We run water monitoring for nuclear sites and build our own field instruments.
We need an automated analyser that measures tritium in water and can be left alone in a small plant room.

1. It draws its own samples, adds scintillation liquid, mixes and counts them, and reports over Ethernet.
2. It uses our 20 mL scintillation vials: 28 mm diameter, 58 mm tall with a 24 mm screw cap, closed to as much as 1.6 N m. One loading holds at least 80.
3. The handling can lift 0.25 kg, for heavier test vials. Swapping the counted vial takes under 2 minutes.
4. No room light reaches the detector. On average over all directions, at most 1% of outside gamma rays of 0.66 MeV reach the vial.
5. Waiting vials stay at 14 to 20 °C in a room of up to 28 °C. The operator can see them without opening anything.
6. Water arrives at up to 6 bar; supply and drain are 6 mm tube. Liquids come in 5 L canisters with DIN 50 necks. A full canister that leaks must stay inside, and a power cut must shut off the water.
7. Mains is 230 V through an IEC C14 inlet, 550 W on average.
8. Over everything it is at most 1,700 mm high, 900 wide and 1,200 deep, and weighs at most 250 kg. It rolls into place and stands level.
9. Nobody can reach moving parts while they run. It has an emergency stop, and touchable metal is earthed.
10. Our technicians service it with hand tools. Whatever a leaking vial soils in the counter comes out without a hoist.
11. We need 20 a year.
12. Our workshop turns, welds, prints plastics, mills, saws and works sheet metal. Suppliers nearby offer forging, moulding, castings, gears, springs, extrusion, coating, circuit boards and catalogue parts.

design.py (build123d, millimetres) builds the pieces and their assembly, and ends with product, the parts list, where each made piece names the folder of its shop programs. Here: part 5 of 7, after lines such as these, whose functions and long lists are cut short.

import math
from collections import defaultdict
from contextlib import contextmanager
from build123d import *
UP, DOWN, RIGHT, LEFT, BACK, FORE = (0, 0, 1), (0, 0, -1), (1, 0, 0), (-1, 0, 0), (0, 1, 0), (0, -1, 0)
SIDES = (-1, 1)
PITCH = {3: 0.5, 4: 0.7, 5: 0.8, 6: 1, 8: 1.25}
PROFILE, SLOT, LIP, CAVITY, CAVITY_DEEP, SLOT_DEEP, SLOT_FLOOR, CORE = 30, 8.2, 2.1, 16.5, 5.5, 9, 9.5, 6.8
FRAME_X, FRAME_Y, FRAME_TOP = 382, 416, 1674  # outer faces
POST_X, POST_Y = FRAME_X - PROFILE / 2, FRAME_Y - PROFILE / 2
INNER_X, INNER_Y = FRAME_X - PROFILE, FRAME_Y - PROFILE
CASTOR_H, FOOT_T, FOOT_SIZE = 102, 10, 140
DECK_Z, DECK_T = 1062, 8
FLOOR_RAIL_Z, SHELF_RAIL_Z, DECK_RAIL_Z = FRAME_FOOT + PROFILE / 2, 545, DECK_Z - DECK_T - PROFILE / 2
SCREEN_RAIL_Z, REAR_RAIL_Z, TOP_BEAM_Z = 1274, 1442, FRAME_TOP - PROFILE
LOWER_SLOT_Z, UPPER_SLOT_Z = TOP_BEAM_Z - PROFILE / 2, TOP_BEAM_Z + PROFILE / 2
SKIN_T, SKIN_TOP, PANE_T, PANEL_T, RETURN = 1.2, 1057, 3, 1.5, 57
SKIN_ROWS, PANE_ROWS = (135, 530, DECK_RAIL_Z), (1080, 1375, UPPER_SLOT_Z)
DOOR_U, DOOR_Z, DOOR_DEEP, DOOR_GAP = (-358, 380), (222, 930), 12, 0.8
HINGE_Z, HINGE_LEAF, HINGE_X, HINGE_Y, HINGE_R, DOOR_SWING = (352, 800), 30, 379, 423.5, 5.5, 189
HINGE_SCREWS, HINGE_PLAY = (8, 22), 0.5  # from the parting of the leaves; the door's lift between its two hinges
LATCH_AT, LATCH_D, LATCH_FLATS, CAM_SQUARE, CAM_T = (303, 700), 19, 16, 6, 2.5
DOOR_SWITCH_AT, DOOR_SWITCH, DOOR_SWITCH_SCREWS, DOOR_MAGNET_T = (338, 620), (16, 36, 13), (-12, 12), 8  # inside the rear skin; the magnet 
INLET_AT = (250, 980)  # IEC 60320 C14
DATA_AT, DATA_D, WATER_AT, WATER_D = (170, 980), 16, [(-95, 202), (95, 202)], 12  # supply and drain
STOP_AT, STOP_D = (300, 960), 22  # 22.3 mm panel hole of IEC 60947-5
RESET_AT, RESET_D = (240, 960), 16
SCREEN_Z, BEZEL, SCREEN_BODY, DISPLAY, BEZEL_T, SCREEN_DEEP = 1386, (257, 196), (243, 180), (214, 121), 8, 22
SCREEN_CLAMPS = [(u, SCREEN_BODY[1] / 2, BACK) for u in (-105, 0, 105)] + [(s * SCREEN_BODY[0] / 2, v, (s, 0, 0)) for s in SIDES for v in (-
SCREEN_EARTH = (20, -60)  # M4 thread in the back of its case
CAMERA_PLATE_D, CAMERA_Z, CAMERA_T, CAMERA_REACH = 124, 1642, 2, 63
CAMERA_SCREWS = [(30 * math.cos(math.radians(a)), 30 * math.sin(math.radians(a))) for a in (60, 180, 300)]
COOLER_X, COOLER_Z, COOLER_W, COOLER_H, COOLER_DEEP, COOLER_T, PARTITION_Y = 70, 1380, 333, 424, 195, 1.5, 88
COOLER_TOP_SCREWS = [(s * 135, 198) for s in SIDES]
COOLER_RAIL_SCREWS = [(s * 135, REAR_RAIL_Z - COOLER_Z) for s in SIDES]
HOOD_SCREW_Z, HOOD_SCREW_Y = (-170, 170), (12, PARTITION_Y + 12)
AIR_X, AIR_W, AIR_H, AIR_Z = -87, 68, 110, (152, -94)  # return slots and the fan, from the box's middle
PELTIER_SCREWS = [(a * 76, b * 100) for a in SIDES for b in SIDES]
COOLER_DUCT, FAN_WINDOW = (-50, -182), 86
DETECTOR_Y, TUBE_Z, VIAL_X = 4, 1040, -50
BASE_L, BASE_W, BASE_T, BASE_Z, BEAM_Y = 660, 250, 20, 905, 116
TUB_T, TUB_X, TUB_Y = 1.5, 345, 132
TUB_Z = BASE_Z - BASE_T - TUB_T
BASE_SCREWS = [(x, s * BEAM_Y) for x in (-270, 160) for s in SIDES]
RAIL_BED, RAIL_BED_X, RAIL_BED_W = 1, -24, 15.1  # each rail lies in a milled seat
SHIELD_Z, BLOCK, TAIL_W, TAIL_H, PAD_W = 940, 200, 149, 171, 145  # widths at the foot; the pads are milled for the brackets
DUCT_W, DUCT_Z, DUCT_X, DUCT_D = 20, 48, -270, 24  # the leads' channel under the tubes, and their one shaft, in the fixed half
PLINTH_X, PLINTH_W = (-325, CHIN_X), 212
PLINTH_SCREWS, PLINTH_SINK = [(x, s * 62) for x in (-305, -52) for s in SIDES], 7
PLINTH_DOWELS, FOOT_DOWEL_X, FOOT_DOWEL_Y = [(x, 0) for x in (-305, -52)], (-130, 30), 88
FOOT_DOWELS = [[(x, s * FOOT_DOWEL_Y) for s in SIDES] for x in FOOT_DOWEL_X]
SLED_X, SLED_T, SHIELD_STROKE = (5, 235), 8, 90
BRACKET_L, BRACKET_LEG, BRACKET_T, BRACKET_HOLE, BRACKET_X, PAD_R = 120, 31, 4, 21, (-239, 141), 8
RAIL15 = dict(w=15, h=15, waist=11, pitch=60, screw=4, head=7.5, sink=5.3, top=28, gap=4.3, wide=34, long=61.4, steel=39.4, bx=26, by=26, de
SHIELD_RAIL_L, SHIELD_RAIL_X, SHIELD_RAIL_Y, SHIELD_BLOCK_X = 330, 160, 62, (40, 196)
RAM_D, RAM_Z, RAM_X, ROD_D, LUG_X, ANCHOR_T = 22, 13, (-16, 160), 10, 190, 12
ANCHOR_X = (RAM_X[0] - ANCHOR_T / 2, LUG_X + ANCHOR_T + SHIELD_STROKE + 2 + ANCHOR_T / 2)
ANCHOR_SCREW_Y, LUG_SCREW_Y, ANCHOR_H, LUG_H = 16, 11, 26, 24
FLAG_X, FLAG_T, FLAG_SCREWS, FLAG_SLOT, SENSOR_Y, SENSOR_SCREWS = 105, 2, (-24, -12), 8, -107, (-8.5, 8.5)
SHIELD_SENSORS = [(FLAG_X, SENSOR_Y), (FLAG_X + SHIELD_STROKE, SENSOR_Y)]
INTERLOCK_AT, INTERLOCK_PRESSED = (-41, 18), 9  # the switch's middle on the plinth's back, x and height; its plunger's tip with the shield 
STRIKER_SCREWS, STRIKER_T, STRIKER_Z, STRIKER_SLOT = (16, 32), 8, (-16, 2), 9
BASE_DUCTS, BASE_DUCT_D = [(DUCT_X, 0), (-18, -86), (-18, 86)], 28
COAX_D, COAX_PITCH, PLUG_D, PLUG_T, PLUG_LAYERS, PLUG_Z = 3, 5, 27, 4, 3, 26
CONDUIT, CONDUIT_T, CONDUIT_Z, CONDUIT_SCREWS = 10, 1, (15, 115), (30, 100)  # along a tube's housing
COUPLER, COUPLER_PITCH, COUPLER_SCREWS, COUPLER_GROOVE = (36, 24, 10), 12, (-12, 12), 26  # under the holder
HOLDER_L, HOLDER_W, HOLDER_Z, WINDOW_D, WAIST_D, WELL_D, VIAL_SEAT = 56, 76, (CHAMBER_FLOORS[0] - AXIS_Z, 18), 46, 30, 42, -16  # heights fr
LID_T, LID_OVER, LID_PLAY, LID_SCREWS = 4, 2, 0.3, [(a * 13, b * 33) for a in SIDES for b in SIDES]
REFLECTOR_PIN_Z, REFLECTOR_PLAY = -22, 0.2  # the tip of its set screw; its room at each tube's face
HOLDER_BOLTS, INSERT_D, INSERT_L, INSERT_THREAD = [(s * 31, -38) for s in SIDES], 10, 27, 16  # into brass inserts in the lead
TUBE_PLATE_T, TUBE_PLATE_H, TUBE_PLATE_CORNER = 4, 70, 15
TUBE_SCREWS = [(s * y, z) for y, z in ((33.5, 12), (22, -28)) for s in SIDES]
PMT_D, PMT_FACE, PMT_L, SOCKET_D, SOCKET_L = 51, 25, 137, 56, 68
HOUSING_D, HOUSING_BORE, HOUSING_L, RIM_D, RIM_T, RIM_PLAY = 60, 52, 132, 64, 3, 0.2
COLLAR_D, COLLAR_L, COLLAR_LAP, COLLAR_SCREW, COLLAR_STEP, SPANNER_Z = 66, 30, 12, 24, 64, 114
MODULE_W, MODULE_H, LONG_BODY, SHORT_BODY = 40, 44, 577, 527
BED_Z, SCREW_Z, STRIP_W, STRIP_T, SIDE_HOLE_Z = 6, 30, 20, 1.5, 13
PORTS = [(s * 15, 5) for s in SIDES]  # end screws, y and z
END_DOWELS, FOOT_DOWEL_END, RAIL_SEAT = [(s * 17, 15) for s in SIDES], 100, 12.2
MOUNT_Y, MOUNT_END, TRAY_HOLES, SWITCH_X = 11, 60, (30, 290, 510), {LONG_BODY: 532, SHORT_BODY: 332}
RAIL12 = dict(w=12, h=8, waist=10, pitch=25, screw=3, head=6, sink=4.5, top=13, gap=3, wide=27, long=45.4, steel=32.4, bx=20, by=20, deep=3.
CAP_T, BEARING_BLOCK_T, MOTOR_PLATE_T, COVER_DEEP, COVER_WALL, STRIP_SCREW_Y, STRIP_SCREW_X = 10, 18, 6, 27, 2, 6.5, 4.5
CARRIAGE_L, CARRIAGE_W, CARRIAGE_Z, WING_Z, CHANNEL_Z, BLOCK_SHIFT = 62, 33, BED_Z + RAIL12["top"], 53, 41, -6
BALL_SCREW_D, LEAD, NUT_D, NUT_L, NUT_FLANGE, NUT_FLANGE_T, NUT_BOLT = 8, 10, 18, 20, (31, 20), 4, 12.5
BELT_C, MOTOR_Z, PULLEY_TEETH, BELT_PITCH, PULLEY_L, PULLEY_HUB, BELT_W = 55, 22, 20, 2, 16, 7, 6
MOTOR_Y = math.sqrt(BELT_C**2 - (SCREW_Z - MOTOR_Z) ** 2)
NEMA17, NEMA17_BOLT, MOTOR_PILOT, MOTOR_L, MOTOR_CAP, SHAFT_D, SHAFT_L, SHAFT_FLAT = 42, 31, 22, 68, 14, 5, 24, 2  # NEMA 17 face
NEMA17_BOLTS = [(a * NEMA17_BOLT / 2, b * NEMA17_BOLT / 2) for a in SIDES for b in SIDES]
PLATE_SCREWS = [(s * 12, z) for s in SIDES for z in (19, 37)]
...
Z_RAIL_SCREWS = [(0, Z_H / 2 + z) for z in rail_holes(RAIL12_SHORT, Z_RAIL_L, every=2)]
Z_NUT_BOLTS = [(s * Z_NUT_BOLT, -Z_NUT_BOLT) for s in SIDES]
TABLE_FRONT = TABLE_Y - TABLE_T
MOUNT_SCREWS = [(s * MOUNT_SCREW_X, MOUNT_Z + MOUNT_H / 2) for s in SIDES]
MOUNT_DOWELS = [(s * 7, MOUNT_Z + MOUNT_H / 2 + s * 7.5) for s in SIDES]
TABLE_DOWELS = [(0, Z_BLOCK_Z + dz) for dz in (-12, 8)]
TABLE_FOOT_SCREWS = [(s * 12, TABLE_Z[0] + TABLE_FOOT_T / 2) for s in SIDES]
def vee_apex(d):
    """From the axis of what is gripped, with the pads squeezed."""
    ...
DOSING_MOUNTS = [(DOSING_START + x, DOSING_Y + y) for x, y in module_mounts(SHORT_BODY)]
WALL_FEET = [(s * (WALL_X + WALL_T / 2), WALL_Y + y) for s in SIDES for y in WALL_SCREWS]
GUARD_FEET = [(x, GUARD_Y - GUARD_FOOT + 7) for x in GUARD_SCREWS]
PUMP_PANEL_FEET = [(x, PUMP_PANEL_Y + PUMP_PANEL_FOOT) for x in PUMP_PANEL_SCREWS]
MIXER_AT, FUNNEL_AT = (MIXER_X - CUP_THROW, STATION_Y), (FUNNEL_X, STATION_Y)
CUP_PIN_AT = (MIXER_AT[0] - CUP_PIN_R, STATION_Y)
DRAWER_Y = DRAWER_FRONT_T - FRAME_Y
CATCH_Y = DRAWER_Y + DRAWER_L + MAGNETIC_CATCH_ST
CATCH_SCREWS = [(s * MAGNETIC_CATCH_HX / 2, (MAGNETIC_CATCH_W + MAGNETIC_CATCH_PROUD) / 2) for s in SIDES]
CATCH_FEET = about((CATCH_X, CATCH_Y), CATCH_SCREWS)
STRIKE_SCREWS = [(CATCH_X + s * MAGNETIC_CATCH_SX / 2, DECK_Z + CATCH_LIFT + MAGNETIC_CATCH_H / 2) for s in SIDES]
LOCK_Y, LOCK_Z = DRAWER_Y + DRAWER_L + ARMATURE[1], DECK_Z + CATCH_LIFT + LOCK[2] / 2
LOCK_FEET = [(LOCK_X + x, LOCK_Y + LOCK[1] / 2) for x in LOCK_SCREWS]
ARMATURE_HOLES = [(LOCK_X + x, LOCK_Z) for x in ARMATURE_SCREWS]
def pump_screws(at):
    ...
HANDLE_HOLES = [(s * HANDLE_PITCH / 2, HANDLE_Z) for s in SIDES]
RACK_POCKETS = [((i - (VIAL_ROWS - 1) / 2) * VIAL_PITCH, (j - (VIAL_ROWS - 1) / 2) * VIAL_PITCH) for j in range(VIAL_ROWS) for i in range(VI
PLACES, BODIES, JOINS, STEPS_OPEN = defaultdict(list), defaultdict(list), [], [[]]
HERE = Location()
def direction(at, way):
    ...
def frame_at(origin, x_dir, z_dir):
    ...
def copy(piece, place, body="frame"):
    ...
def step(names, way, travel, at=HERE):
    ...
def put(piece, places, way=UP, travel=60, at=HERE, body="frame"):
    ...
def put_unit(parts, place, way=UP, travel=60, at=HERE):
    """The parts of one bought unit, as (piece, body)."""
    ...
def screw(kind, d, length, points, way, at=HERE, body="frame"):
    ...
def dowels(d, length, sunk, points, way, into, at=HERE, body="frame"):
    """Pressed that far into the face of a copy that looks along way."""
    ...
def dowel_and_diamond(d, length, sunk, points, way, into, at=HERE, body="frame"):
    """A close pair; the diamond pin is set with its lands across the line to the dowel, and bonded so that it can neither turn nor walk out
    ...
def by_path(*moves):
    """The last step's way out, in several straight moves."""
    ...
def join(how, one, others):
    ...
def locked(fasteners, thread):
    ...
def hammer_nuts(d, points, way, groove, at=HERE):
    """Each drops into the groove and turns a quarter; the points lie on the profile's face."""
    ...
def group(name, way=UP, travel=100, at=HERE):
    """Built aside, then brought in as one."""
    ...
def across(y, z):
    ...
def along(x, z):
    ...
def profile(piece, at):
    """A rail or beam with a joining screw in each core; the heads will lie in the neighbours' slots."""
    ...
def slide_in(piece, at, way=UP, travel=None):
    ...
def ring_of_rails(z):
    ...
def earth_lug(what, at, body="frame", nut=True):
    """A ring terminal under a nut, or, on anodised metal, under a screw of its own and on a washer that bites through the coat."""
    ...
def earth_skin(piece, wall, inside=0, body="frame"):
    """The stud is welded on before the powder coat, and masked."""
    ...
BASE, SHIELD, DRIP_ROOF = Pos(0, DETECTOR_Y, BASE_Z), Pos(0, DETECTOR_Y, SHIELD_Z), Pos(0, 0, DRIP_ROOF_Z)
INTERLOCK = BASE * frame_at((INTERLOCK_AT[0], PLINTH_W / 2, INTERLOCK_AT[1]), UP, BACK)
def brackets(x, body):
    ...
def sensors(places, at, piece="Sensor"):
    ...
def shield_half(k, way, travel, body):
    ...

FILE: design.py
def build_tubes(chamber):
    holder = put("Vial holder", chamber)
    locked(screw("Set", 4, 12, [(0, 0, REFLECTOR_PIN_Z - 12)], DOWN, chamber), holder[0])
    put("Coupler", Pos(0, 0, GROOVE_Z), DOWN, 20, chamber)
    screw("Button", 3, 16, [(x, 0, HOLDER_Z[0]) for x in COUPLER_SCREWS], DOWN, chamber)
    for s in SIDES:
        at = chamber * frame_at((s * PMT_FACE, 0, 0), (0, s, 0), (s, 0, 0))
        housing, collar = put("Tube housing", HERE, UP, 30, at), at * Pos(0, 0, HOUSING_L - COLLAR_LAP)
        put("Tube plate", Pos(0, 0, RIM_T), UP, HOUSING_L + 10, at)
        screw("Button", 3, 10, on_z(TUBE_SCREWS, RIM_T + TUBE_PLATE_T), UP, at)
        put("Conduit", Pos(0, -HOUSING_D / 2, 0), FORE, 20, at)
        screw("Button", 3, 4, [(0, -HOUSING_D / 2 - CONDUIT_T, z) for z in CONDUIT_SCREWS], FORE, at)
        join("glue", put("Tube collar", HERE, UP, 30, collar)[0], housing)
        step([copy("Photomultiplier", at), copy("Tube socket", at * Pos(0, 0, PMT_L))], UP, PMT_L + 30, at)
        for t in SIDES:
            screw("Set", 3, 4, [(0, t * COLLAR_STEP / 2, COLLAR_SCREW)], (0, t, 0), collar)
    put("Reflector", chamber * frame_at((0, 0, 0), BACK, RIGHT))
    put("Holder lid", chamber, UP, 30)
    screw("Sunk", 3, 10, on_z(LID_SCREWS, HOLDER_Z[1] + LID_T), UP, chamber)


def build_detector():
    with group("detector beams", UP, FRAME_TOP - TUB_Z + 100):
        for s in SIDES:
            profile("Side beam", along(s * POST_X, TUB_Z - PROFILE))
        for s in SIDES:
            slide_in("Cross beam", across(DETECTOR_Y + s * BEAM_Y, TUB_Z - PROFILE), (0, s, 0), INNER_Y)
        ears = [([(s * INNER_X, y, DRIP_ROOF_SLOT_Z) for y in DRIP_ROOF_EARS], (-s, 0, 0)) for s in SIDES]
        for points, way in ears:
            hammer_nuts(4, points, way, BACK)
        with group("drip roof", DOWN, 120):
            roof = put("Drip roof", DRIP_ROOF)
            for s, x in zip(SIDES, (-INNER_X, DRIP_ROOF_X)):
                join("weld", roof[0], put("Drip roof end", frame_at((x, 0, 0), BACK, RIGHT), (s, 0, 0), 20, DRIP_ROOF))
            put("Roof drain", Pos(*DRIP_ROOF_DRAIN, DRIP_ROOF_T), UP, 25, DRIP_ROOF)
            put("Water union nut", facing([(*DRIP_ROOF_DRAIN, 0)], DOWN), DOWN, 20, DRIP_ROOF)
        for points, way in ears:
            screw("Button", 4, 8, [Vector(p) + Vector(way) * DRIP_ROOF_T for p in points], way)
    tub = Pos(0, DETECTOR_Y, TUB_Z)
    hammer_nuts(6, on_z(BASE_SCREWS, 0), UP, RIGHT, tub)
    put("Tub", tub, UP, FRAME_TOP - TUB_Z)
    join("snap", "Tub-1", put("Grommet", [Pos(*p, TUB_T) for p in BASE_DUCTS], UP, 20, tub))
    with group("detector", UP, FRAME_TOP - TUB_Z):
        base, bed = put("Detector base", BASE), BASE * Pos(0, 0, -RAIL_BED)
        put("Shield rail", [Pos(SHIELD_RAIL_X, s * SHIELD_RAIL_Y) for s in SIDES], at=bed)
        screw("Cap", 4, 20, on_z(SHIELD_RAIL_HOLES, RAIL15["h"] - RAIL15["sink"]), UP, bed)
        for x in SHIELD_BLOCK_X:
            put("Shield block", [Pos(x, s * SHIELD_RAIL_Y) for s in SIDES], RIGHT, SHIELD_RAIL_L, bed, "shield")
        dowels(6, 16, 8, on_z(PLINTH_DOWELS, 0), UP, base[0], BASE)
        dowels(6, 16, 8, on_z(FOOT_DOWELS[0], 0), UP, put("Plinth", SHIELD)[0], SHIELD)
        screw("Cap", 6, 40, on_z(PLINTH_SCREWS, -PLINTH_SINK), UP, SHIELD)
        step([copy("Interlock switch", INTERLOCK), copy("Interlock plunger", INTERLOCK * Pos(0, INTERLOCK_PRESSED - MICROSWITCH_FREE), "interlock")], BACK, 20)
        screw("Cap", 3, 16, on_y(INTERLOCK_SCREWS, PLINTH_W / 2 + MICROSWITCH_T), BACK, BASE)
        with group("actuator"):
            put("Anchor", Pos(ANCHOR_X[0], 0), at=BASE)
            ram = [("Actuator case", RAM_X[0], "frame"), ("Actuator rod", LUG_X, "shield")]
            step([copy(piece, BASE * frame_at((x, 0, RAM_Z), BACK, RIGHT), body) for piece, x, body in ram], RIGHT, 30)
            screw("Sunk", 5, 20, [(RAM_X[0] - ANCHOR_T, 0, RAM_Z)], LEFT, BASE)
            put("Lug", Pos(LUG_X, 0, -SLED_T), RIGHT, 30, SHIELD, "shield")
            screw("Cap", 5, 16, [(LUG_X + ANCHOR_T - 5.5, 0, RAM_Z)], RIGHT, BASE, "shield")
        stop = put("Anchor", Pos(ANCHOR_X[1], 0), at=BASE)
        screw("Cap", 4, 30, on_z(ANCHOR_SCREWS, ANCHOR_H - 6), UP, BASE)
        join("glue", stop[0], put("Bumper", facing([(ANCHOR_X[1] - ANCHOR_T / 2, s * 11, RAM_Z) for s in SIDES], RIGHT), LEFT, 10, BASE))
        sensors(SHIELD_SENSORS, BASE, "Slot sensor")
        sled = put("Sled", SHIELD, body="shield")
        screw("Sunk", 4, 12, on_z(SLED_SCREWS, 0), UP, SHIELD, "shield")
        screw("Sunk", 4, 16, on_z(LUG_SCREWS, 0), UP, SHIELD, "shield")
        flag = SHIELD * frame_at((FLAG_X, -PLINTH_W / 2, -SLED_T / 2), RIGHT, FORE)
        put("Flag", flag, UP, 30, body="shield")
        screw("Button", 3, 8, [(x, 0, FLAG_T) for x in FLAG_SCREWS], UP, flag, "shield")
        striker = SHIELD * frame_at((0, PLINTH_W / 2 + STRIKER_T, 0), RIGHT, FORE)
        put("Striker", striker, BACK, 30, body="shield")
        screw("Button", 4, 16, [(x, -SLED_T / 2, 0) for x in STRIKER_SCREWS], DOWN, striker, "shield")
        shield_half(0, UP, 100, "frame")
        brackets(BRACKET_X[0], "frame")
        join("glue", put("Light seal", SHIELD, RIGHT, 120)[0], ["Fixed lead-1"])
        chamber = Pos(VIAL_X, DETECTOR_Y, TUBE_Z)
        with group("tubes", RIGHT, 280):
            build_tubes(chamber)
        screw("Cap", 4, 70, on_x(HOLDER_BOLTS, HOLDER_L / 2), RIGHT, chamber)
        shield_half(1, RIGHT, 300, "shield")
        dowels(6, 16, 16, on_z(FOOT_DOWELS[1], -SLED_T), DOWN, sled[0], SHIELD, "shield")
        STEPS_OPEN[-1][-1]["travel"] = SHIELD_Z - TUB_Z + 16
        brackets(BRACKET_X[1], "shield")
        for k in range(PLUG_LAYERS):  # pushed in round the leads, once these are drawn through
            join("press", put("Light plug", Pos(DUCT_X, 0, PLUG_Z - k * PLUG_T), DOWN, SHIELD_Z - TUB_Z + PLUG_Z, SHIELD)[0], ["Fixed lead-1"])
    screw("Cap", 6, 30, on_z(BASE_SCREWS, 0), UP, BASE)


Y_MODULES = [frame_at((x, BEAM_START, BEAM_Z), BACK, UP) for x in BEAM_X]
X_MODULE = frame_at((X_START, BRIDGE_BACK, X_AXIS_Z), RIGHT, FORE)
DOSING_MODULE = Pos(DOSING_START, DOSING_Y, DECK_Z)
HEAD = Pos(HEAD_X, Z_BACK, Z_FOOT)
TOOL = HEAD * Pos(0, TOOL_Y, MOUNT_Z)
DECK = Pos(0, 0, DECK_Z)
AXES = {}
ARM = Pos(0, BRIDGE_BACK + BRIDGE_T, BRIDGE_Z + BRIDGE_T)
CHAIN_ENDS = [frame_at((Y_CHAIN_X, y, z), BACK, UP) for y, z in zip(Y_CHAIN_ENDS, (BEAM_Z + TRAY_Z + TRAY_T, ARM.position.Z + ARM_T))]
CHAIN_ENDS += [Pos(X_CHAIN_START, X_CHAIN_Y, X_AXIS_Z + MODULE_W / 2), Pos(HEAD_X + X_CHAIN_HEAD, X_CHAIN_Y, Z_FOOT + ADAPTER_Z[1] + ANGLE_T)]


def on_axis(x, y=0, z=SCREW_Z, turn=0):
    return frame_at((x, y, z), UP, RIGHT) * Rot(0, 0, turn)


def home_switch(place, at, body):
    put("Home switch", place, direction(place, UP), 20, at, body)
    screw("Cap", 3, 8, [(0, 0, 5)], UP, at * place, body)


def fasten_cover(plate, body):
    for points, way in cover_screws(COVER_WALL):
        screw("Button", 3, 6, points, way, plate, body)

def build_module(at, length, travelled, fixed, moving, axis=None):
    """A screw module with its carriage that far along; without an axis it is the plain guide."""
    size, carriage = "Long" if length == LONG_BODY else "Short", at * Pos(travelled, 0, 0)
    body_name = put(f"{size} body", at, body=fixed)[0]
    for x, way in ((0, LEFT), (length, RIGHT)):
        dowel_and_diamond(3, 16, 6, on_x(END_DOWELS, x), way, body_name, at, fixed)
    put(f"{size} rail", Pos(length / 2, 0, BED_Z), UP, 50, at, fixed)
    screw("Cap", 3, 8, on_z(module_rail_screws(length), BED_Z + RAIL12["h"] - RAIL12["sink"]), UP, at, fixed)
    put(f"{size} block", Pos(BLOCK_SHIFT, 0, BED_Z), RIGHT, length + 30 - travelled, carriage, moving)
    with group(f"carriage {len(PLACES['Carriage']) + 1}", UP, 50, at):
        slider = put("Carriage", carriage, body=moving)
        if axis:
            join("glue", put("Magnet", facing([(BLOCK_SHIFT, CARRIAGE_W / 2, SCREW_Z)], FORE), BACK, 10, carriage, moving)[0], slider)
    screw("Cap", 3, 20, on_z(CARRIAGE_SCREWS, CARRIAGE_SEAT), UP, carriage, moving)

    def end_cap(place):
        cap = put("End cap", HERE, RIGHT, 20, at * place, fixed)
        screw("Cap", 3, 12, on_x(PORTS, CAP_T - 4), RIGHT, at * place, fixed)
        return cap

    if axis:
        shaft, rotor, (shoulder, journal, _) = f"{axis} screw", f"{axis} motor", screw_marks(length)
        lean, nut_x = math.degrees(math.asin((SCREW_Z - MOTOR_Z) / BELT_C)), travelled + CARRIAGE_L / 2
        spindle = step([copy(f"{size} ball screw", at * on_axis(0, turn=9 - lean), shaft), copy(f"{size} ball nut", at * on_axis(nut_x), moving)], RIGHT, length + 20, at)
        heads = screw("Cap", 3, 10, [(nut_x + NUT_FLANGE_T, s * NUT_BOLT, SCREW_Z) for s in SIDES], RIGHT, at, moving)
        block = put("Bearing block", Pos(length, 0, 0), RIGHT, 50, at, fixed)
        screw("Cap", 3, 20, on_x(PORTS, length + BEARING_BLOCK_T - 5), RIGHT, at, fixed)
        for x in (shoulder, shoulder + 5):
            put_unit([("Bearing 696 inner", shaft), ("Bearing 696 outer", fixed)], on_axis(x), RIGHT, 40, at)
        put("Bearing spacer", on_axis(shoulder + 10), RIGHT, 30, at, shaft)
        locked(put("Lock nut", on_axis(shoulder + 12), RIGHT, 30, at, shaft), spindle[0])
        plate = at * Pos(length + BEARING_BLOCK_T, 0, 0)
        put("Motor plate", HERE, RIGHT, 30, plate, fixed)
        screw("Cap", 3, 12, on_x(PLATE_SCREWS, MOTOR_PLATE_T), RIGHT, plate, fixed)
        home_switch(frame_at((SWITCH_X[length], MODULE_W / 2, SIDE_HOLE_Z), LEFT, BACK), at, fixed)
        face = plate * on_axis(0, MOTOR_Y, MOTOR_Z)
        motor = step([copy("Motor stator", face, fixed), copy("Motor rotor", face * Rot(0, 0, -lean), rotor), copy("Motor flange", face, fixed)], LEFT, 30, at)
        screw("Cap", 3, 10, on_x(MOTOR_BOLTS, MOTOR_PLATE_T), RIGHT, plate, fixed)
        pulleys = []
        for place, body in ((on_axis(journal + 1, turn=9 - lean), shaft), (on_axis(journal + 1, MOTOR_Y, MOTOR_Z, -lean), rotor)):
            pulleys += put("Pulley", place, RIGHT, 25, at, body)
            locked(screw("Set", 3, 5, [(SHAFT_FLAT + 5, 0, PULLEY_HUB / 2)], RIGHT, at * place, body), pulleys[-1])
        belt = copy("Belt", at * frame_at((journal + 1 + (PULLEY_HUB + PULLEY_L) / 2, 0, SCREW_Z), (0, MOTOR_Y, MOTOR_Z - SCREW_Z), RIGHT), fixed)
        STEPS_OPEN[-1].append({"put": [belt], "in_place": "wound"})  # endless: slipped over the flanges with the motor slid in
        if axis != "x":
            put("Belt cover", HERE, RIGHT, 35, plate, fixed)
            fasten_cover(plate, fixed)
            screw("Sunk", 3, 6, COVER_SUNK_SCREWS, FORE, plate, fixed)
        idle = put_unit([("Bearing 686 inner", shaft), ("Bearing 686 outer", fixed)], on_axis(-5), LEFT, 15, at)
        join("press", idle[0], spindle[:1])
        cap = end_cap(Rot(0, 0, 180))
        ends = {1: (BUMPER_T, NUT_BOLT, cap), -1: (length - BUMPER_T, NUT_BOLT, block)}
        for (way, tip), (x, y) in zip(MODULE_STOPS[length] * (axis != "y"), stop_screws(length)):
            ends[way] = tip, y, put("Stop block", Pos(x, y), UP, 40, at, fixed)
            screw("Sunk", 4, 16, [(x, y, 0)], DOWN, at, fixed)
        bumpers = []
        for way, (tip, y, seat) in ends.items():
            bumpers += put("Bumper", facing([(tip - way * BUMPER_T, y, SCREW_Z)], (-way, 0, 0)), UP, 30, at, fixed)
            join("glue", bumpers[-1], seat)
        AXES[axis] = dict(at=at, on=fixed, moves=moving, carriage=slider[0], spindle=spindle, motor=motor[:2], pulleys=pulleys, belt=belt, stops=[[slider[0], bumpers[0]], [heads[1], bumpers[1]]],
                          range=[ends[1][0] + CARRIAGE_L / 2 - travelled, ends[-1][0] - 3 - NUT_FLANGE_T - nut_x])
    else:
        end_cap(Rot(0, 0, 180))
        end_cap(Pos(length, 0, 0))
    put(f"{size} strip", Pos(0, 0, MODULE_H - STRIP_T), UP, 30, at, fixed)
    screw("Button", 3, 6, on_z(strip_screws(length), MODULE_H), UP, at, fixed)


def build_beam(k, way):
    """The driven module is dowelled. The plain one is tightened last, where the bridge draws it."""
    x, at = BEAM_X[k], Y_MODULES[k]
    dowels(4, 12, 6, on_z([p for y in GANTRY_POST_Y for p in about((x, y), POST_DOWELS)], DECK_Z), UP, "Deck-1")
    with group(f"beam {k + 1}"):
        put("Gantry post", [Pos(x, y, DECK_Z) for y in GANTRY_POST_Y])
        plate = put("Beam plate", Pos(x, 0, BEAM_Z))
        if k:
            dowels(4, 12, 6, on_z(module_dowels(LONG_BODY), 0), UP, plate[0], at)
        screw("Sunk", 8, 25, [(x, y, BEAM_Z) for y in GANTRY_POST_Y], UP)
        with group(f"y module {k + 1}"):
            build_module(at, LONG_BODY, BRIDGE_Y - BEAM_START, "frame", "bridge", "y" if k else None)
        screw("Cap", 4, 14, on_z(module_mounts(LONG_BODY), -BEAM_PLATE_T), DOWN, at)
        if k:
            put("Cable tray", Pos(x + MODULE_W / 2, 0, BEAM_Z + TRAY_Z), RIGHT)
            screw("Button", 3, 6, [(s, -MODULE_W / 2 - TRAY_T, SIDE_HOLE_Z) for s in TRAY_HOLES], FORE, at)
    by_path((0, 0, 7), Vector(way) * 120)
    screw("Cap", 8, 25, [(x, y, DECK_Z - DECK_T) for y in GANTRY_POST_Y], DOWN)


def build_head():
    carriage, table = "x carriage", "z table"
    dowel_and_diamond(3, 10, 5, on_y(ADAPTER_PINS, ADAPTER_T), FORE, AXES["x"]["carriage"], HEAD, carriage)
    with group("z slide", FORE, 80):
        put("Z body", HEAD, body=carriage)
        rail = HEAD * frame_at((0, -Z_BED, 0), UP, FORE)
        put("Z rail", Pos(Z_H / 2, 0, 0), UP, 50, rail, carriage)
        screw("Cap", 3, 8, on_y(Z_RAIL_SCREWS, RAIL12["sink"] - RAIL12["h"] - Z_BED), FORE, HEAD, carriage)
        put("Z block", Pos(Z_BLOCK_Z, 0, 0), RIGHT, 60, rail, table)
        with group("z drive", UP, Z_H + 10):
            put("Z top", Pos(0, 0, Z_H), at=HEAD, body=carriage)
            face, nut = HEAD * Pos(0, 0, Z_H + Z_TOP_T), HEAD * Pos(0, Z_SCREW_Y, Z_CARRIAGE_Z + Z_CARRIAGE_H)
            step([copy("Z motor", face, carriage), copy("Z screw", face * Pos(0, Z_SCREW_Y, 0), "z screw")], UP, Z_H + 10)
            screw("Sunk", 3, 8, on_z(Z_MOTOR_BOLTS, Z_H), DOWN, HEAD, carriage)
            with group("z nut", DOWN, Z_H):
                slider = put("Z carriage", HEAD, body=table)
                join("glue", put("Magnet", facing([(-14, Z_SWITCH_AT[0], Z_BLOCK_Z)], RIGHT), LEFT, 10, HEAD, table)[0], slider)
                put("Z nut", nut, UP, 20, body=table)
                screw("Button", 3, 8, on_z(Z_NUT_BOLTS, 3.5), UP, nut, table)
        screw("Cap", 3, 12, on_z(Z_END_SCREWS, Z_H + Z_TOP_T), UP, HEAD, carriage)
        end = put("Z end", HEAD, DOWN, 20, body=carriage)
        screw("Button", 3, 8, on_z(Z_END_SCREWS, -Z_END_T), DOWN, HEAD, carriage)
        join("glue", put("Bumper", Pos(0, Z_SCREW_Y, -Z_END_T), DOWN, 10, HEAD, carriage)[0], end)
        put("Z cover", Pos(Z_W / 2, 0, 0), RIGHT, 20, HEAD, carriage)
        screw("Button", 3, 4, on_x(Z_COVER_SCREWS, Z_W / 2 + Z_COVER_T), RIGHT, HEAD, carriage)
        home_switch(frame_at((-Z_W / 2, *Z_SWITCH_AT), FORE, LEFT), HEAD, carriage)
        dowels(3, 10, 5, on_y(ADAPTER_DOWELS, 0), BACK, "Z body-1", HEAD, carriage)
        put("Adapter", HEAD, BACK, 30, body=carriage)
        screw("Cap", 4, 20, on_y(ADAPTER_SCREWS, ADAPTER_T - 5.5), BACK, HEAD, carriage)
    screw("Cap", 3, 20, on_y(ADAPTER_BOLTS, 6), FORE, HEAD, carriage)
    put("Cable angle", Pos(0, 0, ADAPTER_Z[1]), UP, 40, HEAD, carriage)
    screw("Button", 3, 8, [(x, ADAPTER_T / 2, ADAPTER_Z[1] + ANGLE_T) for x in ANGLE_SCREWS], UP, HEAD, carriage)
    dowel_and_diamond(3, 10, 5, on_y(TABLE_DOWELS, TABLE_Y), FORE, slider[0], HEAD, table)
    with group("head", FORE, 80):
        dowel_and_diamond(3, 10, 5, on_y(MOUNT_DOWELS, TABLE_FRONT), BACK, put("Gripper mount", TOOL, body=table)[0], HEAD, table)
        parts = [copy("Gripper motor", TOOL, table), copy("Gripper gearcase", TOOL, table), copy("Gripper rotor", TOOL, "wrist"), copy("Gripper pinion", TOOL * Pos(0, 0, JAW_Z + 2.05), "grip pinion")]
        jaws = [(TOOL * Rot(0, 0, turn), body) for turn, body in ((0, "right jaw"), (180, "left jaw"))]
        sliders = step(parts + [copy("Gripper jaw", *jaw) for jaw in jaws], DOWN, 30)[-2:]
        screw("Cap", 3, 25, on_z(MOUNT_BOLTS, MOUNT_H - 3), UP, TOOL, table)
        for (at, body), jaw in zip(jaws, sliders):
            put("Finger", Pos(JAW_OPEN, 0, 0), RIGHT, 20, at, body)
            locked(screw("Button", 3, 10, [(JAW_OPEN + FINGER_T, s * FINGER_SCREW_Y, FINGER_SCREW_Z) for s in SIDES], RIGHT, at, body), jaw)
        with group("table", BACK, 30):
            put("Z table", HEAD, body=table)
            put("Table foot", Pos(0, TABLE_Y, TABLE_Z[0]), BACK, 20, HEAD, table)
            screw("Cap", 3, 16, on_y(TABLE_FOOT_SCREWS, TABLE_FRONT + 4), FORE, HEAD, table)
        screw("Cap", 4, 16, on_y(MOUNT_SCREWS, TABLE_Y - 5), BACK, HEAD, table)
    screw("Cap", 3, 40, on_y(Z_BLOCK_SCREWS, TABLE_FRONT + 6), FORE, HEAD, table)


def build_gantry():
    build_beam(0, LEFT)
    build_beam(1, RIGHT)
    bridge = Pos(0, BRIDGE_BACK, BRIDGE_Z)
    put("Bridge", bridge, FORE, 100, body="bridge")
    screw("Sunk", 3, 12, on_z(BRIDGE_FEET, BRIDGE_T), UP, bridge, "bridge")
    with group("x module", UP, 80):
        build_module(X_MODULE, LONG_BODY, HEAD_X - X_START, "bridge", "x carriage", "x")
    screw("Sunk", 4, 12, on_y(BRIDGE_MOUNTS, BRIDGE_T), BACK, bridge, "bridge")
    build_head()
    put("Chain arm", ARM, BACK, 20, body="bridge")
    screw("Button", 4, 8, on_y(ARM_SCREWS, ARM_T), BACK, ARM, "bridge")
    for place, body, sheet in zip(CHAIN_ENDS, ("frame", "bridge", "bridge", "x carriage"), (TRAY_T, ARM_T, None, ANGLE_T)):
        put("Chain bracket", place, UP, 20, body=body)
        screw("Sunk", 3, 8 if sheet else 6, [(x, 0, CHAIN_END_T) for x in CHAIN_SCREWS], UP, place, body)
        if sheet:
            put("Nut M3", facing([(x, 0, -sheet) for x in CHAIN_SCREWS], DOWN), DOWN, 8, place, body)
    plate = X_MODULE * Pos(LONG_BODY + BEARING_BLOCK_T, 0, 0)
    put("Bridge belt cover", HERE, BACK, 110, plate, "bridge")
    fasten_cover(plate, "bridge")


CLAMP = Pos(CLAMP_X, STATION_Y, DECK_Z + STAND_T)
NOZZLES = Pos(DOSING_X, DOSING_Y, DECK_Z + WING_Z)
PUMP_PANEL = Pos(0, PUMP_PANEL_Y, DECK_Z)


def build_stations():
    motor = Pos(*MIXER_AT, DECK_Z - DECK_T)
    step([copy("Motor stator", motor), copy("Motor rotor", motor, "mixer"), copy("Motor flange", motor)], DOWN, 40)
    AXES["mixer"] = BODIES["mixer"][0].replace("rotor", "stator"), BODIES["mixer"][0]
    screw("Sunk", 3, 12, on_z(NEMA17_BOLTS, DECK_T), UP, motor)
    dowels(3, 10, 5, [(*CUP_PIN_AT, 0)], UP, "Deck-1", DECK)
    crank = Pos(MIXER_X, STATION_Y, DECK_Z + CRANK_Z)
    with group("eccentric", UP, 25):  # it stands on the press's anvil while its bearings go on
        eccentric = put("Eccentric", crank, UP, 25, body="mixer")
        inner, outer = zip(*[put_unit([("Bearing 6801 inner", "mixer"), ("Bearing 6801 outer", "cup")], Pos(0, 0, CRANK_COLLAR_H + z), UP, 20, crank) for z in (0, 5)])
        join("press", eccentric[0], inner)
    locked(screw("Set", 3, 5, [(SHAFT_FLAT + 5 - CUP_THROW, 0, CRANK_COLLAR_H / 2)], RIGHT, crank, "mixer"), eccentric[0])
    join("press", put("Mixer cup", Pos(MIXER_X, STATION_Y, DECK_Z + CUP_LIFT), body="cup")[0], outer)
    funnel = put("Funnel", Pos(*FUNNEL_AT), at=DECK)
    screw("Cap", 3, 16, on_z(about(FUNNEL_AT, FUNNEL_SCREWS), -DECK_T), DOWN, DECK)
    join("press", put("Reducer", Pos(*FUNNEL_AT, -FUNNEL_TAIL), DOWN, 30, DECK)[0], funnel)  # pushed on by hand, and held by its toothed collet
    put("Blanking plate", Pos(*BLANK_AT), at=DECK)
    screw("Sunk", 4, 12, on_z(about(BLANK_AT, BLANK_SCREWS), BLANK[2]), UP, DECK)
    sensors([DECK_SENSOR], DECK)
    sensors([DRAWER_SWITCH], DECK, "Drawer switch")
    for x, y, d in DUCTS.values():
        join("snap", "Deck-1", put(f"Bushing {d}", Pos(x, y), UP, 20, DECK))
    earth_lug("Deck", DECK * frame_at((*DECK_EARTH_AT, -DECK_T), FORE, DOWN), nut=False)

    jaws = [(CLAMP * Pos(0, 0, CLAMP_AXIS_Z) * Rot(turn, 0, 0), body) for turn, body in ((0, "rear clamp jaw"), (180, "front clamp jaw"))]
    dowels(4, 12, 6, on_z(STAND_DOWELS, -STAND_T), UP, "Deck-1", CLAMP)
    with group("clamp"):
        dowel_and_diamond(3, 10, 5, on_z(CLAMP_DOWELS, 0), UP, put("Clamp stand", CLAMP)[0], CLAMP)
        pinion = CLAMP * frame_at((CLAMP_BODY[0] + 2.05, 0, CLAMP_AXIS_Z), UP, RIGHT)
        step([copy("Clamp body", CLAMP), copy("Clamp pinion", pinion, "clamp pinion")] + [copy("Clamp slider", *jaw) for jaw in jaws], UP, 30)
        screw("Cap", 4, 16, [(x, 0, 6 - STAND_T) for x in CLAMP_SCREWS], DOWN, CLAMP)
        for at, body in jaws:
            with group(body, BACK, 20, at):
                jaw, apex = put("Clamp jaw", at, body=body), vee_apex(VIAL_D)
                pads = [Pos(0, apex) * Rot(0, 0, s * VEE) * frame_at((-s * apex * math.sin(math.radians(VEE)), 0, 0), LEFT, FORE) for s in SIDES]
                join("glue", jaw[0], put("Grip pad", pads, FORE, 10, at, body))
            screw("Cap", 3, 12, [(x, CLAMP_JAW_IN + CLAMP_JAW_T - 3, 0) for x in CLAMP_JAW_SCREWS], BACK, at, body)
    screw("Cap", 5, 16, [(x, 0, -7) for x in STAND_SCREWS], UP, CLAMP)
    put("Clamped vial", CLAMP, UP, 50, body="vial")

    dowels(4, 12, 6, on_z(module_dowels(SHORT_BODY), 0), UP, "Deck-1", DOSING_MODULE)
    with group("dosing slide"):
        build_module(DOSING_MODULE, SHORT_BODY, DOSING_X - DOSING_START, "frame", "nozzles", "dosing")
        put("Nozzle bracket", NOZZLES, body="nozzles")
        screw("Cap", 3, 10, on_z(wing_holes((0, 2)), NOZZLE_T), UP, NOZZLES, "nozzles")
        for x in NOZZLE_X:
            wall = NOZZLES * frame_at((x, NOZZLE_FRONT, NOZZLE_Z), RIGHT, FORE)
            union = put("Needle union", HERE, UP, 20, wall, "nozzles")
            put("Nut M8", facing([(0, 0, -NOZZLE_T)], DOWN), DOWN, 12, wall, "nozzles")
            join("crimp", put("Needle", Pos(x, NOZZLE_FRONT, NOZZLE_Z), FORE, 30, NOZZLES, "nozzles")[0], union)  # by the union's nut and ferrule
        for x in VALVE_X:
            wall = NOZZLES * frame_at((x, NOZZLE_REAR - NOZZLE_T, VALVE_Z), UP, FORE)
            put("Valve", wall, UP, 50, body="nozzles")
            screw("Button", 3, 8, [(z, 0, -NOZZLE_T) for z in VALVE_SCREWS], DOWN, wall, "nozzles")
    screw("Cap", 4, 14, on_z(DOSING_MOUNTS, -DECK_T), DOWN, DECK)
    put("Guard", Pos(0, GUARD_Y, DECK_Z), UP, 150)
    screw("Button", 4, 10, on_z(GUARD_FEET, GUARD_T), UP, DECK)

    with group("pumps", UP, 100):
        put("Pump panel", PUMP_PANEL)
        for x, z in PUMPS:
            put_unit([("Pump head", "frame"), ("Pump motor", "frame")], frame_at((x, 0, z), RIGHT, FORE), FORE, 60, PUMP_PANEL)
            screw("Cap", 3, 20, on_y(pump_screws((x, z)), -12), FORE, PUMP_PANEL)
            put("Nut M3", facing(on_y(pump_screws((x, z)), PUMP_PANEL_T), BACK), BACK, 15, PUMP_PANEL)
    screw("Button", 4, 8, on_z(PUMP_PANEL_FEET, PUMP_PANEL_T), UP, DECK)


def build_drawer():
    slides = [frame_at((s * WALL_X, WALL_Y, SLIDE_Z), FORE, (-s, 0, 0)) for s in SIDES]
    for s, at, side in zip(SIDES, slides, ("left", "right")):
        put("Drawer wall", Pos(s * (WALL_X + WALL_T / 2), WALL_Y, DECK_Z))
        put_unit([("Slide outer", "frame"), ("Slide middle", f"{side} slide")], HERE, UP, 30, at)
        screw("Button", 4, 10, [(-x, 0, BALL_BEARING_SLIDE_T) for x in BALL_BEARING_SLIDE_CX], UP, at)
    screw("Cap", 5, 20, on_z(WALL_FEET, -DECK_T), DOWN, DECK)
    catch, lock = DECK * Pos(CATCH_X, CATCH_Y, CATCH_LIFT), Pos(LOCK_X, LOCK_Y, LOCK_Z)
    put("Catch spacer", [Pos(*p) for p in CATCH_FEET + LOCK_FEET], at=DECK)
    put_unit([("Catch housing", "frame"), ("Catch magnet", "frame")], catch)
    screw("Button", 3, 25, on_z(CATCH_SCREWS, MAGNETIC_CATCH_EAR), UP, catch)
    put("Lock magnet", lock)
    screw("Cap", 3, 30, on_z(LOCK_FEET, -DECK_T), DOWN, DECK)
    with group("drawer", FORE, SLIDE_L + 20):
        tray = put("Drawer tray", Pos(0, DRAWER_Y, DRAWER_Z), body="drawer")
        for at in slides:
            put("Slide inner", HERE, DOWN, 20, at, "drawer")
            screw("Button", 4, 8, [(-x, 0, SLIDE_T - BALL_BEARING_SLIDE_T) for x in BALL_BEARING_SLIDE_DX], DOWN, at, "drawer")
            put("Nut M4", [Pos(-x, 0, SLIDE_T + DRAWER_T) for x in BALL_BEARING_SLIDE_DX], UP, 15, at, "drawer")
        put("Lock armature", lock, BACK, 20, body="drawer")
        screw("Button", 3, 6, on_y(ARMATURE_HOLES, DRAWER_Y + DRAWER_L - DRAWER_T), FORE, body="drawer")
        put("Catch strike", catch, BACK, 20, body="drawer")
        screw("Sunk", 3, 6, on_y(STRIKE_SCREWS, CATCH_Y + 0.66), BACK, body="drawer")
        put("Nut M3", facing(on_y(STRIKE_SCREWS, DRAWER_Y + DRAWER_L - DRAWER_T), FORE), FORE, 10, body="drawer")
        join("glue", put("Magnet", facing([(DRAWER_SWITCH[0], DRAWER_Y + DRAWER_L, DRAWER_MAGNET_Z)], BACK), BACK, 10, body="drawer")[0], tray)
        front = frame_at((0, -FRAME_Y, DRAWER_FRONT_Z), RIGHT, FORE)
        with group("drawer front", FORE, 30):
            put("Drawer front", front, body="drawer")
            put("Drawer face", front, FORE, 20, body="drawer")
            put("Handle", Pos(0, HANDLE_Z, PANE_T), UP, 20, front, "drawer")
            screw("Sunk", 4, 25, on_z(HANDLE_HOLES, -DRAWER_FRONT_T), DOWN, front, "drawer")
        screw("Button", 4, 10, on_z(DRAWER_SCREWS, -DRAWER_FRONT_T - DRAWER_T), DOWN, front, "drawer")
        for k, x in enumerate(RACK_X):
            rack, upper = Pos(x, RACK_Y, VIAL_Z), RACK_STANDOFF + RACK_T + RACK_SPACER
            with group(f"rack {k + 1}", UP, 60):
                base = put("Rack base", Pos(0, 0, -RACK_BASE_T), at=rack, body="drawer")
                put("Rack standoff", [Pos(*p) for p in RACK_POSTS], at=rack, body="drawer")
                screw("Cap", 3, 12, on_z(RACK_POSTS, -RACK_BASE_T), DOWN, rack, "drawer")
                put("Rack plate", Pos(0, 0, RACK_STANDOFF), at=rack, body="drawer")
                put("Rack spacer", [Pos(*p, RACK_STANDOFF + RACK_T) for p in RACK_POSTS], at=rack, body="drawer")
                put("Rack plate", Pos(0, 0, upper), at=rack, body="drawer")
                screw("Button", 3, 20, on_z(RACK_POSTS, upper + RACK_T), UP, rack, "drawer")
            join("rests", base[0], tray)
            for vial in put("Vial", [Pos(*p) for p in RACK_POCKETS], at=rack, body="drawer"):
                join("rests", vial, base)


def build_deck():
    ring_of_rails(DECK_RAIL_Z)
    hammer_nuts(6, on_z(DECK_SCREWS[:6], -DECK_T), UP, BACK, DECK)
    hammer_nuts(6, on_z(DECK_SCREWS[6:], -DECK_T), UP, RIGHT, DECK)
    with group("deck", UP, FRAME_TOP - DECK_Z + 100):
        put("Deck", Pos(0, 0, DECK_Z - DECK_T))
        build_stations()
        build_drawer()
        build_gantry()
    for edge in (DECK_SCREWS[:3], DECK_SCREWS[3:6], DECK_SCREWS[6::2], DECK_SCREWS[7::2]):
        screw("Sunk", 6, 16, on_z(edge, 0), UP, DECK)


FRONT_WALL, REAR_WALL = frame_at((0, -FRAME_Y, 0), RIGHT, FORE), frame_at((0, FRAME_Y, 0), LEFT, BACK)
LEFT_WALL, RIGHT_WALL = frame_at((-FRAME_X, 0, 0), FORE, LEFT), frame_at((FRAME_X, 0, 0), BACK, RIGHT)
COOLER = Pos(COOLER_X, FRAME_Y + PANEL_T, COOLER_Z)
FAN = COOLER * frame_at((AIR_X, COOLER_T, AIR_Z[1]), RIGHT, BACK) * Rot(0, 0, 180)
CAMERA = Pos(CAMERA_REACH - INNER_X, CAMERA_REACH - INNER_Y, CAMERA_Z)


def wall_nuts(wall, on_posts, on_rails=()):
    hammer_nuts(4, on_z(on_posts, 0), UP, BACK, wall)
    hammer_nuts(4, on_z(on_rails, 0), UP, RIGHT, wall)


def hood_screws(y, out):
    """One row on each side of the cooler box, that far outside its width."""
    return [([(s * (COOLER_W / 2 + out), y, z) for z in HOOD_SCREW_Z], (s, 0, 0)) for s in SIDES]


def clinch_nuts(sheet, y):
    for points, way in hood_screws(y, -2 * COOLER_T):
        join("press", sheet[0], put("Clinch nut", facing(points, -Vector(way)), -Vector(way), 10, COOLER))

def build_hood():
    slide_in("Light rail", across(-POST_Y, SCREEN_RAIL_Z))
    slide_in("Light rail", across(POST_Y, REAR_RAIL_Z))
    with group("roof beams", UP, 100):
        for s in SIDES:
            profile("Side beam", along(s * POST_X, TOP_BEAM_Z))
        slide_in("Light rail", across(0, LOWER_SLOT_Z), FORE, INNER_Y + 30)
    for s in SIDES:
        slide_in("Cross beam", across(s * POST_Y, TOP_BEAM_Z))

    tabs = [((-CAMERA_REACH, 0, LOWER_SLOT_Z - CAMERA_Z), RIGHT, BACK), ((0, -CAMERA_REACH, LOWER_SLOT_Z - CAMERA_Z), BACK, RIGHT)]
    for p, way, groove in tabs:
        hammer_nuts(4, [p], way, groove, CAMERA)
    put("Camera plate", CAMERA)
    for p, way, _ in tabs:
        screw("Button", 4, 8, [Vector(p) + Vector(way) * CAMERA_T], way, CAMERA)
        by_path(Vector(way) * 20, (0, 0, -60))
    put("Camera", Pos(0, 0, -CAMERA_T), DOWN, 30, CAMERA)
    screw("Button", 3, 8, on_z(CAMERA_SCREWS, 0), UP, CAMERA)

    wall_nuts(REAR_WALL, post_holes(POST_X, PANE_ROWS), [(-COOLER_X - x, REAR_RAIL_Z) for x, _ in COOLER_RAIL_SCREWS])
    with group("rear panel", BACK, 60):
        put("Rear panel", Pos(0, SKIN_TOP), at=REAR_WALL)
        earth_skin("Rear panel", REAR_WALL)
    screw("Button", 4, 8, on_z(post_holes(POST_X, PANE_ROWS), PANEL_T), UP, REAR_WALL)
    with group("cooler chassis", BACK, 60):
        chassis = put("Cooler chassis", COOLER, BACK)
        clinch_nuts(chassis, HOOD_SCREW_Y[0])
        join("snap", chassis[0], put("Grommet", facing(on_y([COOLER_DUCT], COOLER_T), BACK), BACK, 20, COOLER))
        put_unit([("Fan frame", "frame"), ("Fan rotor", "fan"), ("Fan leads", "frame")], HERE, UP, 30, FAN)
        screw("Button", 4, 10, on_z(FAN_SCREWS, -COOLER_T), DOWN, FAN)
        for x, y in FAN_SCREWS:
            put("Nut M4", Pos(x, y, FAN_FL), at=FAN)
            by_path(Vector(direction(FAN, UP)) * 6, Vector(direction(FAN, (x, 0, 0))) / 2)
    screw("Button", 4, 10, on_y(COOLER_RAIL_SCREWS, COOLER_T), BACK, COOLER)
    put("Lock washer", facing(on_y(COOLER_TOP_SCREWS, -PANEL_T), FORE), FORE, 15, COOLER)  # these and the hood's bite through the paint, and so earth the cooler box
    screw("Button", 4, 8, on_y(COOLER_TOP_SCREWS, -PANEL_T - LOCK_WASHER_T), FORE, COOLER)
    put("Lock washer", facing(on_y(COOLER_TOP_SCREWS, COOLER_T), BACK), BACK, 15, COOLER)
    put("Nut M4", facing(on_y(COOLER_TOP_SCREWS, COOLER_T + LOCK_WASHER_T), BACK), BACK, 15, COOLER)
    join("glue", chassis[0], put("End lining", [frame_at((0, 0, s * COLD_Z), (-s, 0, 0), (0, 0, -s)) for s in SIDES], BACK, COOLER_DEEP, COOLER))
    with group("cooler hood", BACK, COOLER_DEEP + 10):
        partition = COOLER * Pos(0, PARTITION_Y, 0)
        wall = put("Cooler partition", partition)
        clinch_nuts(wall, HOOD_SCREW_Y[1])
        put("Peltier unit", Pos(0, COOLER_T, 0), BACK, 80, partition)
        screw("Button", 4, 6, on_y(PELTIER_SCREWS, 0), FORE, partition)
        join("glue", wall[0], put("Partition lining", HERE, FORE, 80, partition))
        with group("shrouded hood", BACK, COOLER_DEEP):
            hood = put("Cooler hood", COOLER)
            join("glue", hood[0], put("Fan shroud", Pos(0, COOLER_DEEP - COOLER_T, 0), FORE, COOLER_DEEP, COOLER))
        join("glue", hood[0], put("Side lining", [frame_at((s * COLD_X, 0, 0), (0, 0, s), (-s, 0, 0)) for s in SIDES], FORE, PARTITION_Y, COOLER))
        for points, way in hood_screws(HOOD_SCREW_Y[1], 0):
            screw("Button", 4, 6, points, way, COOLER)
    for (points, way), (heads, _) in zip(hood_screws(HOOD_SCREW_Y[0], 0), hood_screws(HOOD_SCREW_Y[0], LOCK_WASHER_T)):
        put("Lock washer", facing(points, way), way, 15, COOLER)
        screw("Button", 4, 6, heads, way, COOLER)

    for s, wall in zip(SIDES, (LEFT_WALL, RIGHT_WALL)):
        wall_nuts(wall, post_holes(POST_Y, PANE_ROWS), PANE_BEAM_HOLES)
        put("Side pane", Pos(0, SKIN_TOP), at=wall)
        screw("Button", 4, 10, on_z([(s * POST_Y, z) for z in PANE_ROWS] + PANE_BEAM_HOLES, PANE_T), UP, wall)
    hammer_nuts(4, on_z(ROOF_HOLES[:4], FRAME_TOP), UP, BACK)
    hammer_nuts(4, on_z(ROOF_HOLES[4:], FRAME_TOP), UP, RIGHT)
    put("Roof", Pos(0, 0, FRAME_TOP))
    screw("Button", 4, 10, on_z(ROOF_HOLES, FRAME_TOP + PANE_T), UP)
    wall_nuts(FRONT_WALL, COVER_HOLES)
    with group("front cover", FORE, 100):
        put("Front cover", Pos(0, SKIN_TOP), at=FRONT_WALL)
        screen = FRONT_WALL * Pos(0, SCREEN_Z, PANE_T)
        case, *glass = put_unit([(piece, "frame") for piece in ("Screen case", "Screen glass", "Screen display")], HERE, UP, 40, screen)
        join("glue", case, glass)
        for u, v, way in SCREEN_CLAMPS:
            clamp = screen * frame_at((u, v, -19), UP, way)
            put("Screen clamp", HERE, UP, 20, clamp)
            screw("Button", 3, 6, [(0, 0, 2)], UP, clamp)
        earth_lug("Screen", screen * frame_at((*SCREEN_EARTH, -PANE_T - SCREEN_DEEP), LEFT, DOWN), nut=False)
    screw("Button", 4, 10, on_z(COVER_HOLES, PANE_T), UP, FRONT_WALL)
    for s, wall in zip(SIDES, (LEFT_WALL, RIGHT_WALL)):
        screw("Button", 4, 12, [(-s * POST_Y, z, 2 * PANE_T) for z in PANE_ROWS], UP, wall)


LATCH = REAR_WALL * Pos(*LATCH_AT, DOOR_Y - FRAME_Y)
INLET, STOP_BUTTON, RESET_BUTTON = REAR_WALL * Pos(*INLET_AT, SKIN_T), LEFT_WALL * Pos(*STOP_AT, SKIN_T), LEFT_WALL * Pos(*RESET_AT, SKIN_T)


def through_skin(piece, nut, place):
    put(piece, Pos(*place, SKIN_T), UP, 30, REAR_WALL)
    put(nut, facing([(*place, 0)], DOWN), DOWN, 20, REAR_WALL)


def build_skins():
    post = frame_at((-INNER_X, POST_Y, FRAME_EARTH_Z), DOWN, RIGHT)
    hammer_nuts(4, [(0, 0, 0)], UP, RIGHT, post)
    earth_lug("Frame", post, nut=False)
    holes = post_holes(POST_X, SKIN_ROWS[::2])
    wall_nuts(REAR_WALL, holes + HINGE_HOLES, SKIN_RAIL_HOLES)
    with group("rear skin", BACK, 60):
        put("Rear skin", Pos(0, CASTOR_H), at=REAR_WALL)
        earth_skin("Rear skin", REAR_WALL)
        put_unit([("Mains inlet", "frame"), ("Mains rocker", "mains switch")], HERE, UP, 40, INLET)
        with group("inlet cover", DOWN, 60, INLET):
            cover = put("Inlet cover", Pos(0, 0, -SKIN_T), at=INLET)
            join("press", cover[0], put("Heat insert", [Pos(u, 0, -SKIN_T) for u in IEC_INLET_SWITCH_SCREWS], UP, 15, INLET))
        screw("Sunk", 3, 10, [(u, 0, IEC_INLET_SWITCH_T + 0.16) for u in IEC_INLET_SWITCH_SCREWS], UP, INLET)
        through_skin("Data socket", "Data socket nut", DATA_AT)
        through_skin("Water union", "Water union nut", WATER_AT[1])
        put("Inlet valve", Pos(*WATER_AT[0]), DOWN, 30, REAR_WALL)
        put("Water union nut", Pos(*WATER_AT[0], SKIN_T), UP, 20, REAR_WALL)
        put("Door switch", Pos(*DOOR_SWITCH_AT), DOWN, 20, REAR_WALL)
        screw("Button", 3, 8, on_z(DOOR_SWITCH_HOLES, SKIN_T), UP, REAR_WALL)
    put("Skin screw", facing(on_z(holes + SKIN_RAIL_HOLES, SKIN_T), UP), UP, 15, REAR_WALL)
    lower, upper = (Pos(HINGE_X, HINGE_Y, z) for z in HINGE_Z)
    hinge_screws = [(-u, HINGE_Y + HINGE_R - 5, z) for u, z in HINGE_HOLES]
    put("Hinge pin leaf", lower, BACK, 20)
    screw("Cap", 4, 14, hinge_screws[::2], BACK)
    with group("door", BACK, 60):
        put("Door", frame_at((0, DOOR_Y, DOOR_Z[0]), RIGHT, FORE), body="door")
        earth_skin("Door", REAR_WALL, DOOR_Y - FRAME_Y - SKIN_T, "door")
        join("glue", put("Door magnet", Pos(*DOOR_SWITCH_AT, DOOR_Y - FRAME_Y - SKIN_T), DOWN, 15, REAR_WALL, "door")[0], ["Door-1"])
        put("Hinge door leaf", lower, RIGHT, 20, body="door")
        put("Hinge top door leaf", upper * Rot(180, 0, 0), RIGHT, 20, body="door")
        screw("Button", 3, 8, [(-DOOR_U[0] - SKIN_T, HINGE_Y, z) for z in DOOR_HINGE_HOLES], LEFT, body="door")
        latch = put_unit([("Latch body", "door"), ("Latch plug", "latch")], HERE, UP, 30, LATCH)
        put("Latch nut", facing([(0, 0, -SKIN_T)], DOWN), DOWN, 20, LATCH, "door")
    by_path((0, 0, 22), (0, 60, 0))
    put("Hinge top leaf", upper * Pos(0, 0, HINGE_PLAY), UP, 30)
    screw("Cap", 4, 14, hinge_screws[1::2], BACK)
    put("Latch cam", HERE, DOWN, 40, LATCH, "latch")
    locked(screw("Button", 4, 8, [(0, 0, -LATCH_REACH - CAM_T)], DOWN, LATCH, "latch"), latch[1])

    for piece, wall, post in (("Left skin", LEFT_WALL, POST_Y), ("Right skin", RIGHT_WALL, POST_Y), ("Front skin", FRONT_WALL, POST_X)):
        holes = post_holes(post, SKIN_ROWS)
        wall_nuts(wall, holes, SKIN_RAIL_HOLES)
        with group(piece.lower(), UP, 60, wall):
            put(piece, Pos(0, CASTOR_H), at=wall)
            earth_skin(piece, wall)
        put("Skin screw", facing(on_z(holes + SKIN_RAIL_HOLES, SKIN_T), UP), UP, 15, wall)
        if wall is LEFT_WALL:
            put_unit([("Stop button body", "frame"), ("Stop button head", "stop button")], HERE, UP, 30, STOP_BUTTON)
            put("Stop button nut", Pos(0, 0, EMERGENCY_STOP_PANEL - SKIN_T), DOWN, 20, STOP_BUTTON)
            put("Stop contacts", HERE, DOWN, 20, STOP_BUTTON)
            put_unit([("Reset button body", "frame"), ("Reset button cap", "reset button")], HERE, UP, 35, RESET_BUTTON)
            put("Reset button nut", facing([(0, 0, -SKIN_T)], DOWN), DOWN, 30, RESET_BUTTON)


def copies(piece, shape):
    return [place * shape for place in PLACES[piece]]


def made(material, finish, folder=None):
    return {"material": material, "finish": finish, "folder": folder}


def bought(name, material, finish, grams, *threads, **more):
    return {"bought": name, "material": material, "finish": finish, "grams": grams, **({"threads": sum(threads, [])} if threads else {}), **more}


def female(d, points, way, depth, pitch=None):
    return [{"male": False, "d": d, "pitch": pitch or PITCH[d], "from": list(p), "to": list(Vector(p) - Vector(way) * depth)} for p in points]


def male(d, pitch, z0, z1, y=0):
    return [{"male": True, "d": d, "pitch": pitch, "from": [0, y, z0], "to": [0, y, z1]}]


def bore(d, height, pitch=None):
    return female(d, [(0, 0, height)], UP, height, pitch)


# ---------------------------------------------------------------- leads and liquid lines
MOTOR_LEAD, BUS_LEAD, SENSOR_LEAD, POWER_LEAD, COAX, TUBING = (4.5, "#3c3e48 rubber"), (4, "#3c3e48 rubber"), (2.5, "#3c3e48 rubber"), (6, "black rubber"), (COAX_D, "black rubber"), (TUBING_D, "clear")
EARTH_WIRE, HEAVY_LEAD, WATER_LINE, CHAIN = (3.5, "#b4d028 plastic"), (8, "black rubber"), (LINE_D, "clear"), (CHAIN_H, "black plastic")
BEND = 32  # radius, where the runs leave room for it
OVER_DECK, UNDER_DECK, OVER_ROOF, OVER_SHELF, UNDER_SHELF = DECK_Z + 22, DECK_Z - 90, DRIP_ROOF_Z + 42, SHELF_RAIL_Z + 140, SHELF_RAIL_Z - 70
BEHIND_ROOF, DRIP_LOOP, SHELF_TOP = DRIP_ROOF_Y[1] + 12, 50, SHELF_RAIL_Z + PROFILE / 2 + SHELF_T
STATION_BOARD, GANTRY_BOARD = 0, 1


def run(*corners, body="frame"):
    """Straight runs with rounded corners, as (body, point, direction)."""
    p = [Vector(c) for c in corners]
    ways = [(b - a).normalized() for a, b in zip(p, p[1:])]
    room = [(b - a).length * (0.97 if k in (0, len(p) - 2) else 0.49) for k, (a, b) in enumerate(zip(p, p[1:]))]
    out = [(body, p[0], ways[0])]
    for k in range(1, len(p) - 1):
        back = min(BEND * math.tan(math.radians(ways[k - 1].get_angle(ways[k])) / 2), room[k - 1], room[k])
        out += [(body, p[k] - ways[k - 1] * back, ways[k - 1]), (body, p[k] + ways[k] * back, ways[k])] if back > 0.5 else []
    return out + [(body, p[-1], ways[-1])]


def beside(trunk, aside):
    """One lead of a bundle, that far off its middle at the start."""
    aside, last, out = Vector(aside), trunk[0][2], []
    for body, p, way in trunk:
        if last.cross(way).length > 1e-6:
            aside = aside.rotate(Axis((0, 0, 0), last.cross(way)), last.get_angle(way))
        out.append((body, p + aside, last := way))
    return out


def lead(kind, *runs):
    return {"d": kind[0], "finish": kind[1], "through": [[body, [round(v, 2) for v in p], [round(v, 4) for v in way]] for part in runs for body, p, way in part]}


def shift(p, x=0, y=0, z=0):
    return p[0] + x, p[1] + y, p[2] + z


def rise(start, top=OVER_SHELF):
    return [start, (*start[:2], top)]


def round_roof(start, x, lane=0):
    """Out at the back of the shelf, through a drip loop over the tray, and up behind the drip roof."""
    y, z = BEHIND_ROOF + 5 * lane, start[-1][2]
    return [*start, (x - DRIP_LOOP, y, z), (x - DRIP_LOOP, y, z - DRIP_LOOP), (x, y, z - DRIP_LOOP), (x, y, OVER_ROOF)]


def past_shelf(x, top=OVER_SHELF):
    """Down behind the shelf."""
    return [(x, BEHIND_ROOF + 6, top), (x, BEHIND_ROOF + 6, UNDER_SHELF)]


def through(x, y, d, turn, z0=UNDER_DECK, z1=OVER_DECK):
    """Up through a hole, near its rim at that angle."""
    x, y = x + (d / 2 - 3.5) * math.cos(math.radians(turn)), y + (d / 2 - 3.5) * math.sin(math.radians(turn))
    return [(x, y, z0), (x, y, z1)]


def duct(name, turn, *heights, **more):
    x, y, d = DUCTS[name]
    return through(x, y, d - 2 * BUSH_WALL, turn, *heights, **more)


def plug(board, at):
    return rise((*about(BOARD_AT[board], [at])[0], SHELF_TOP + BOARD_LIFT + BOARD_T))
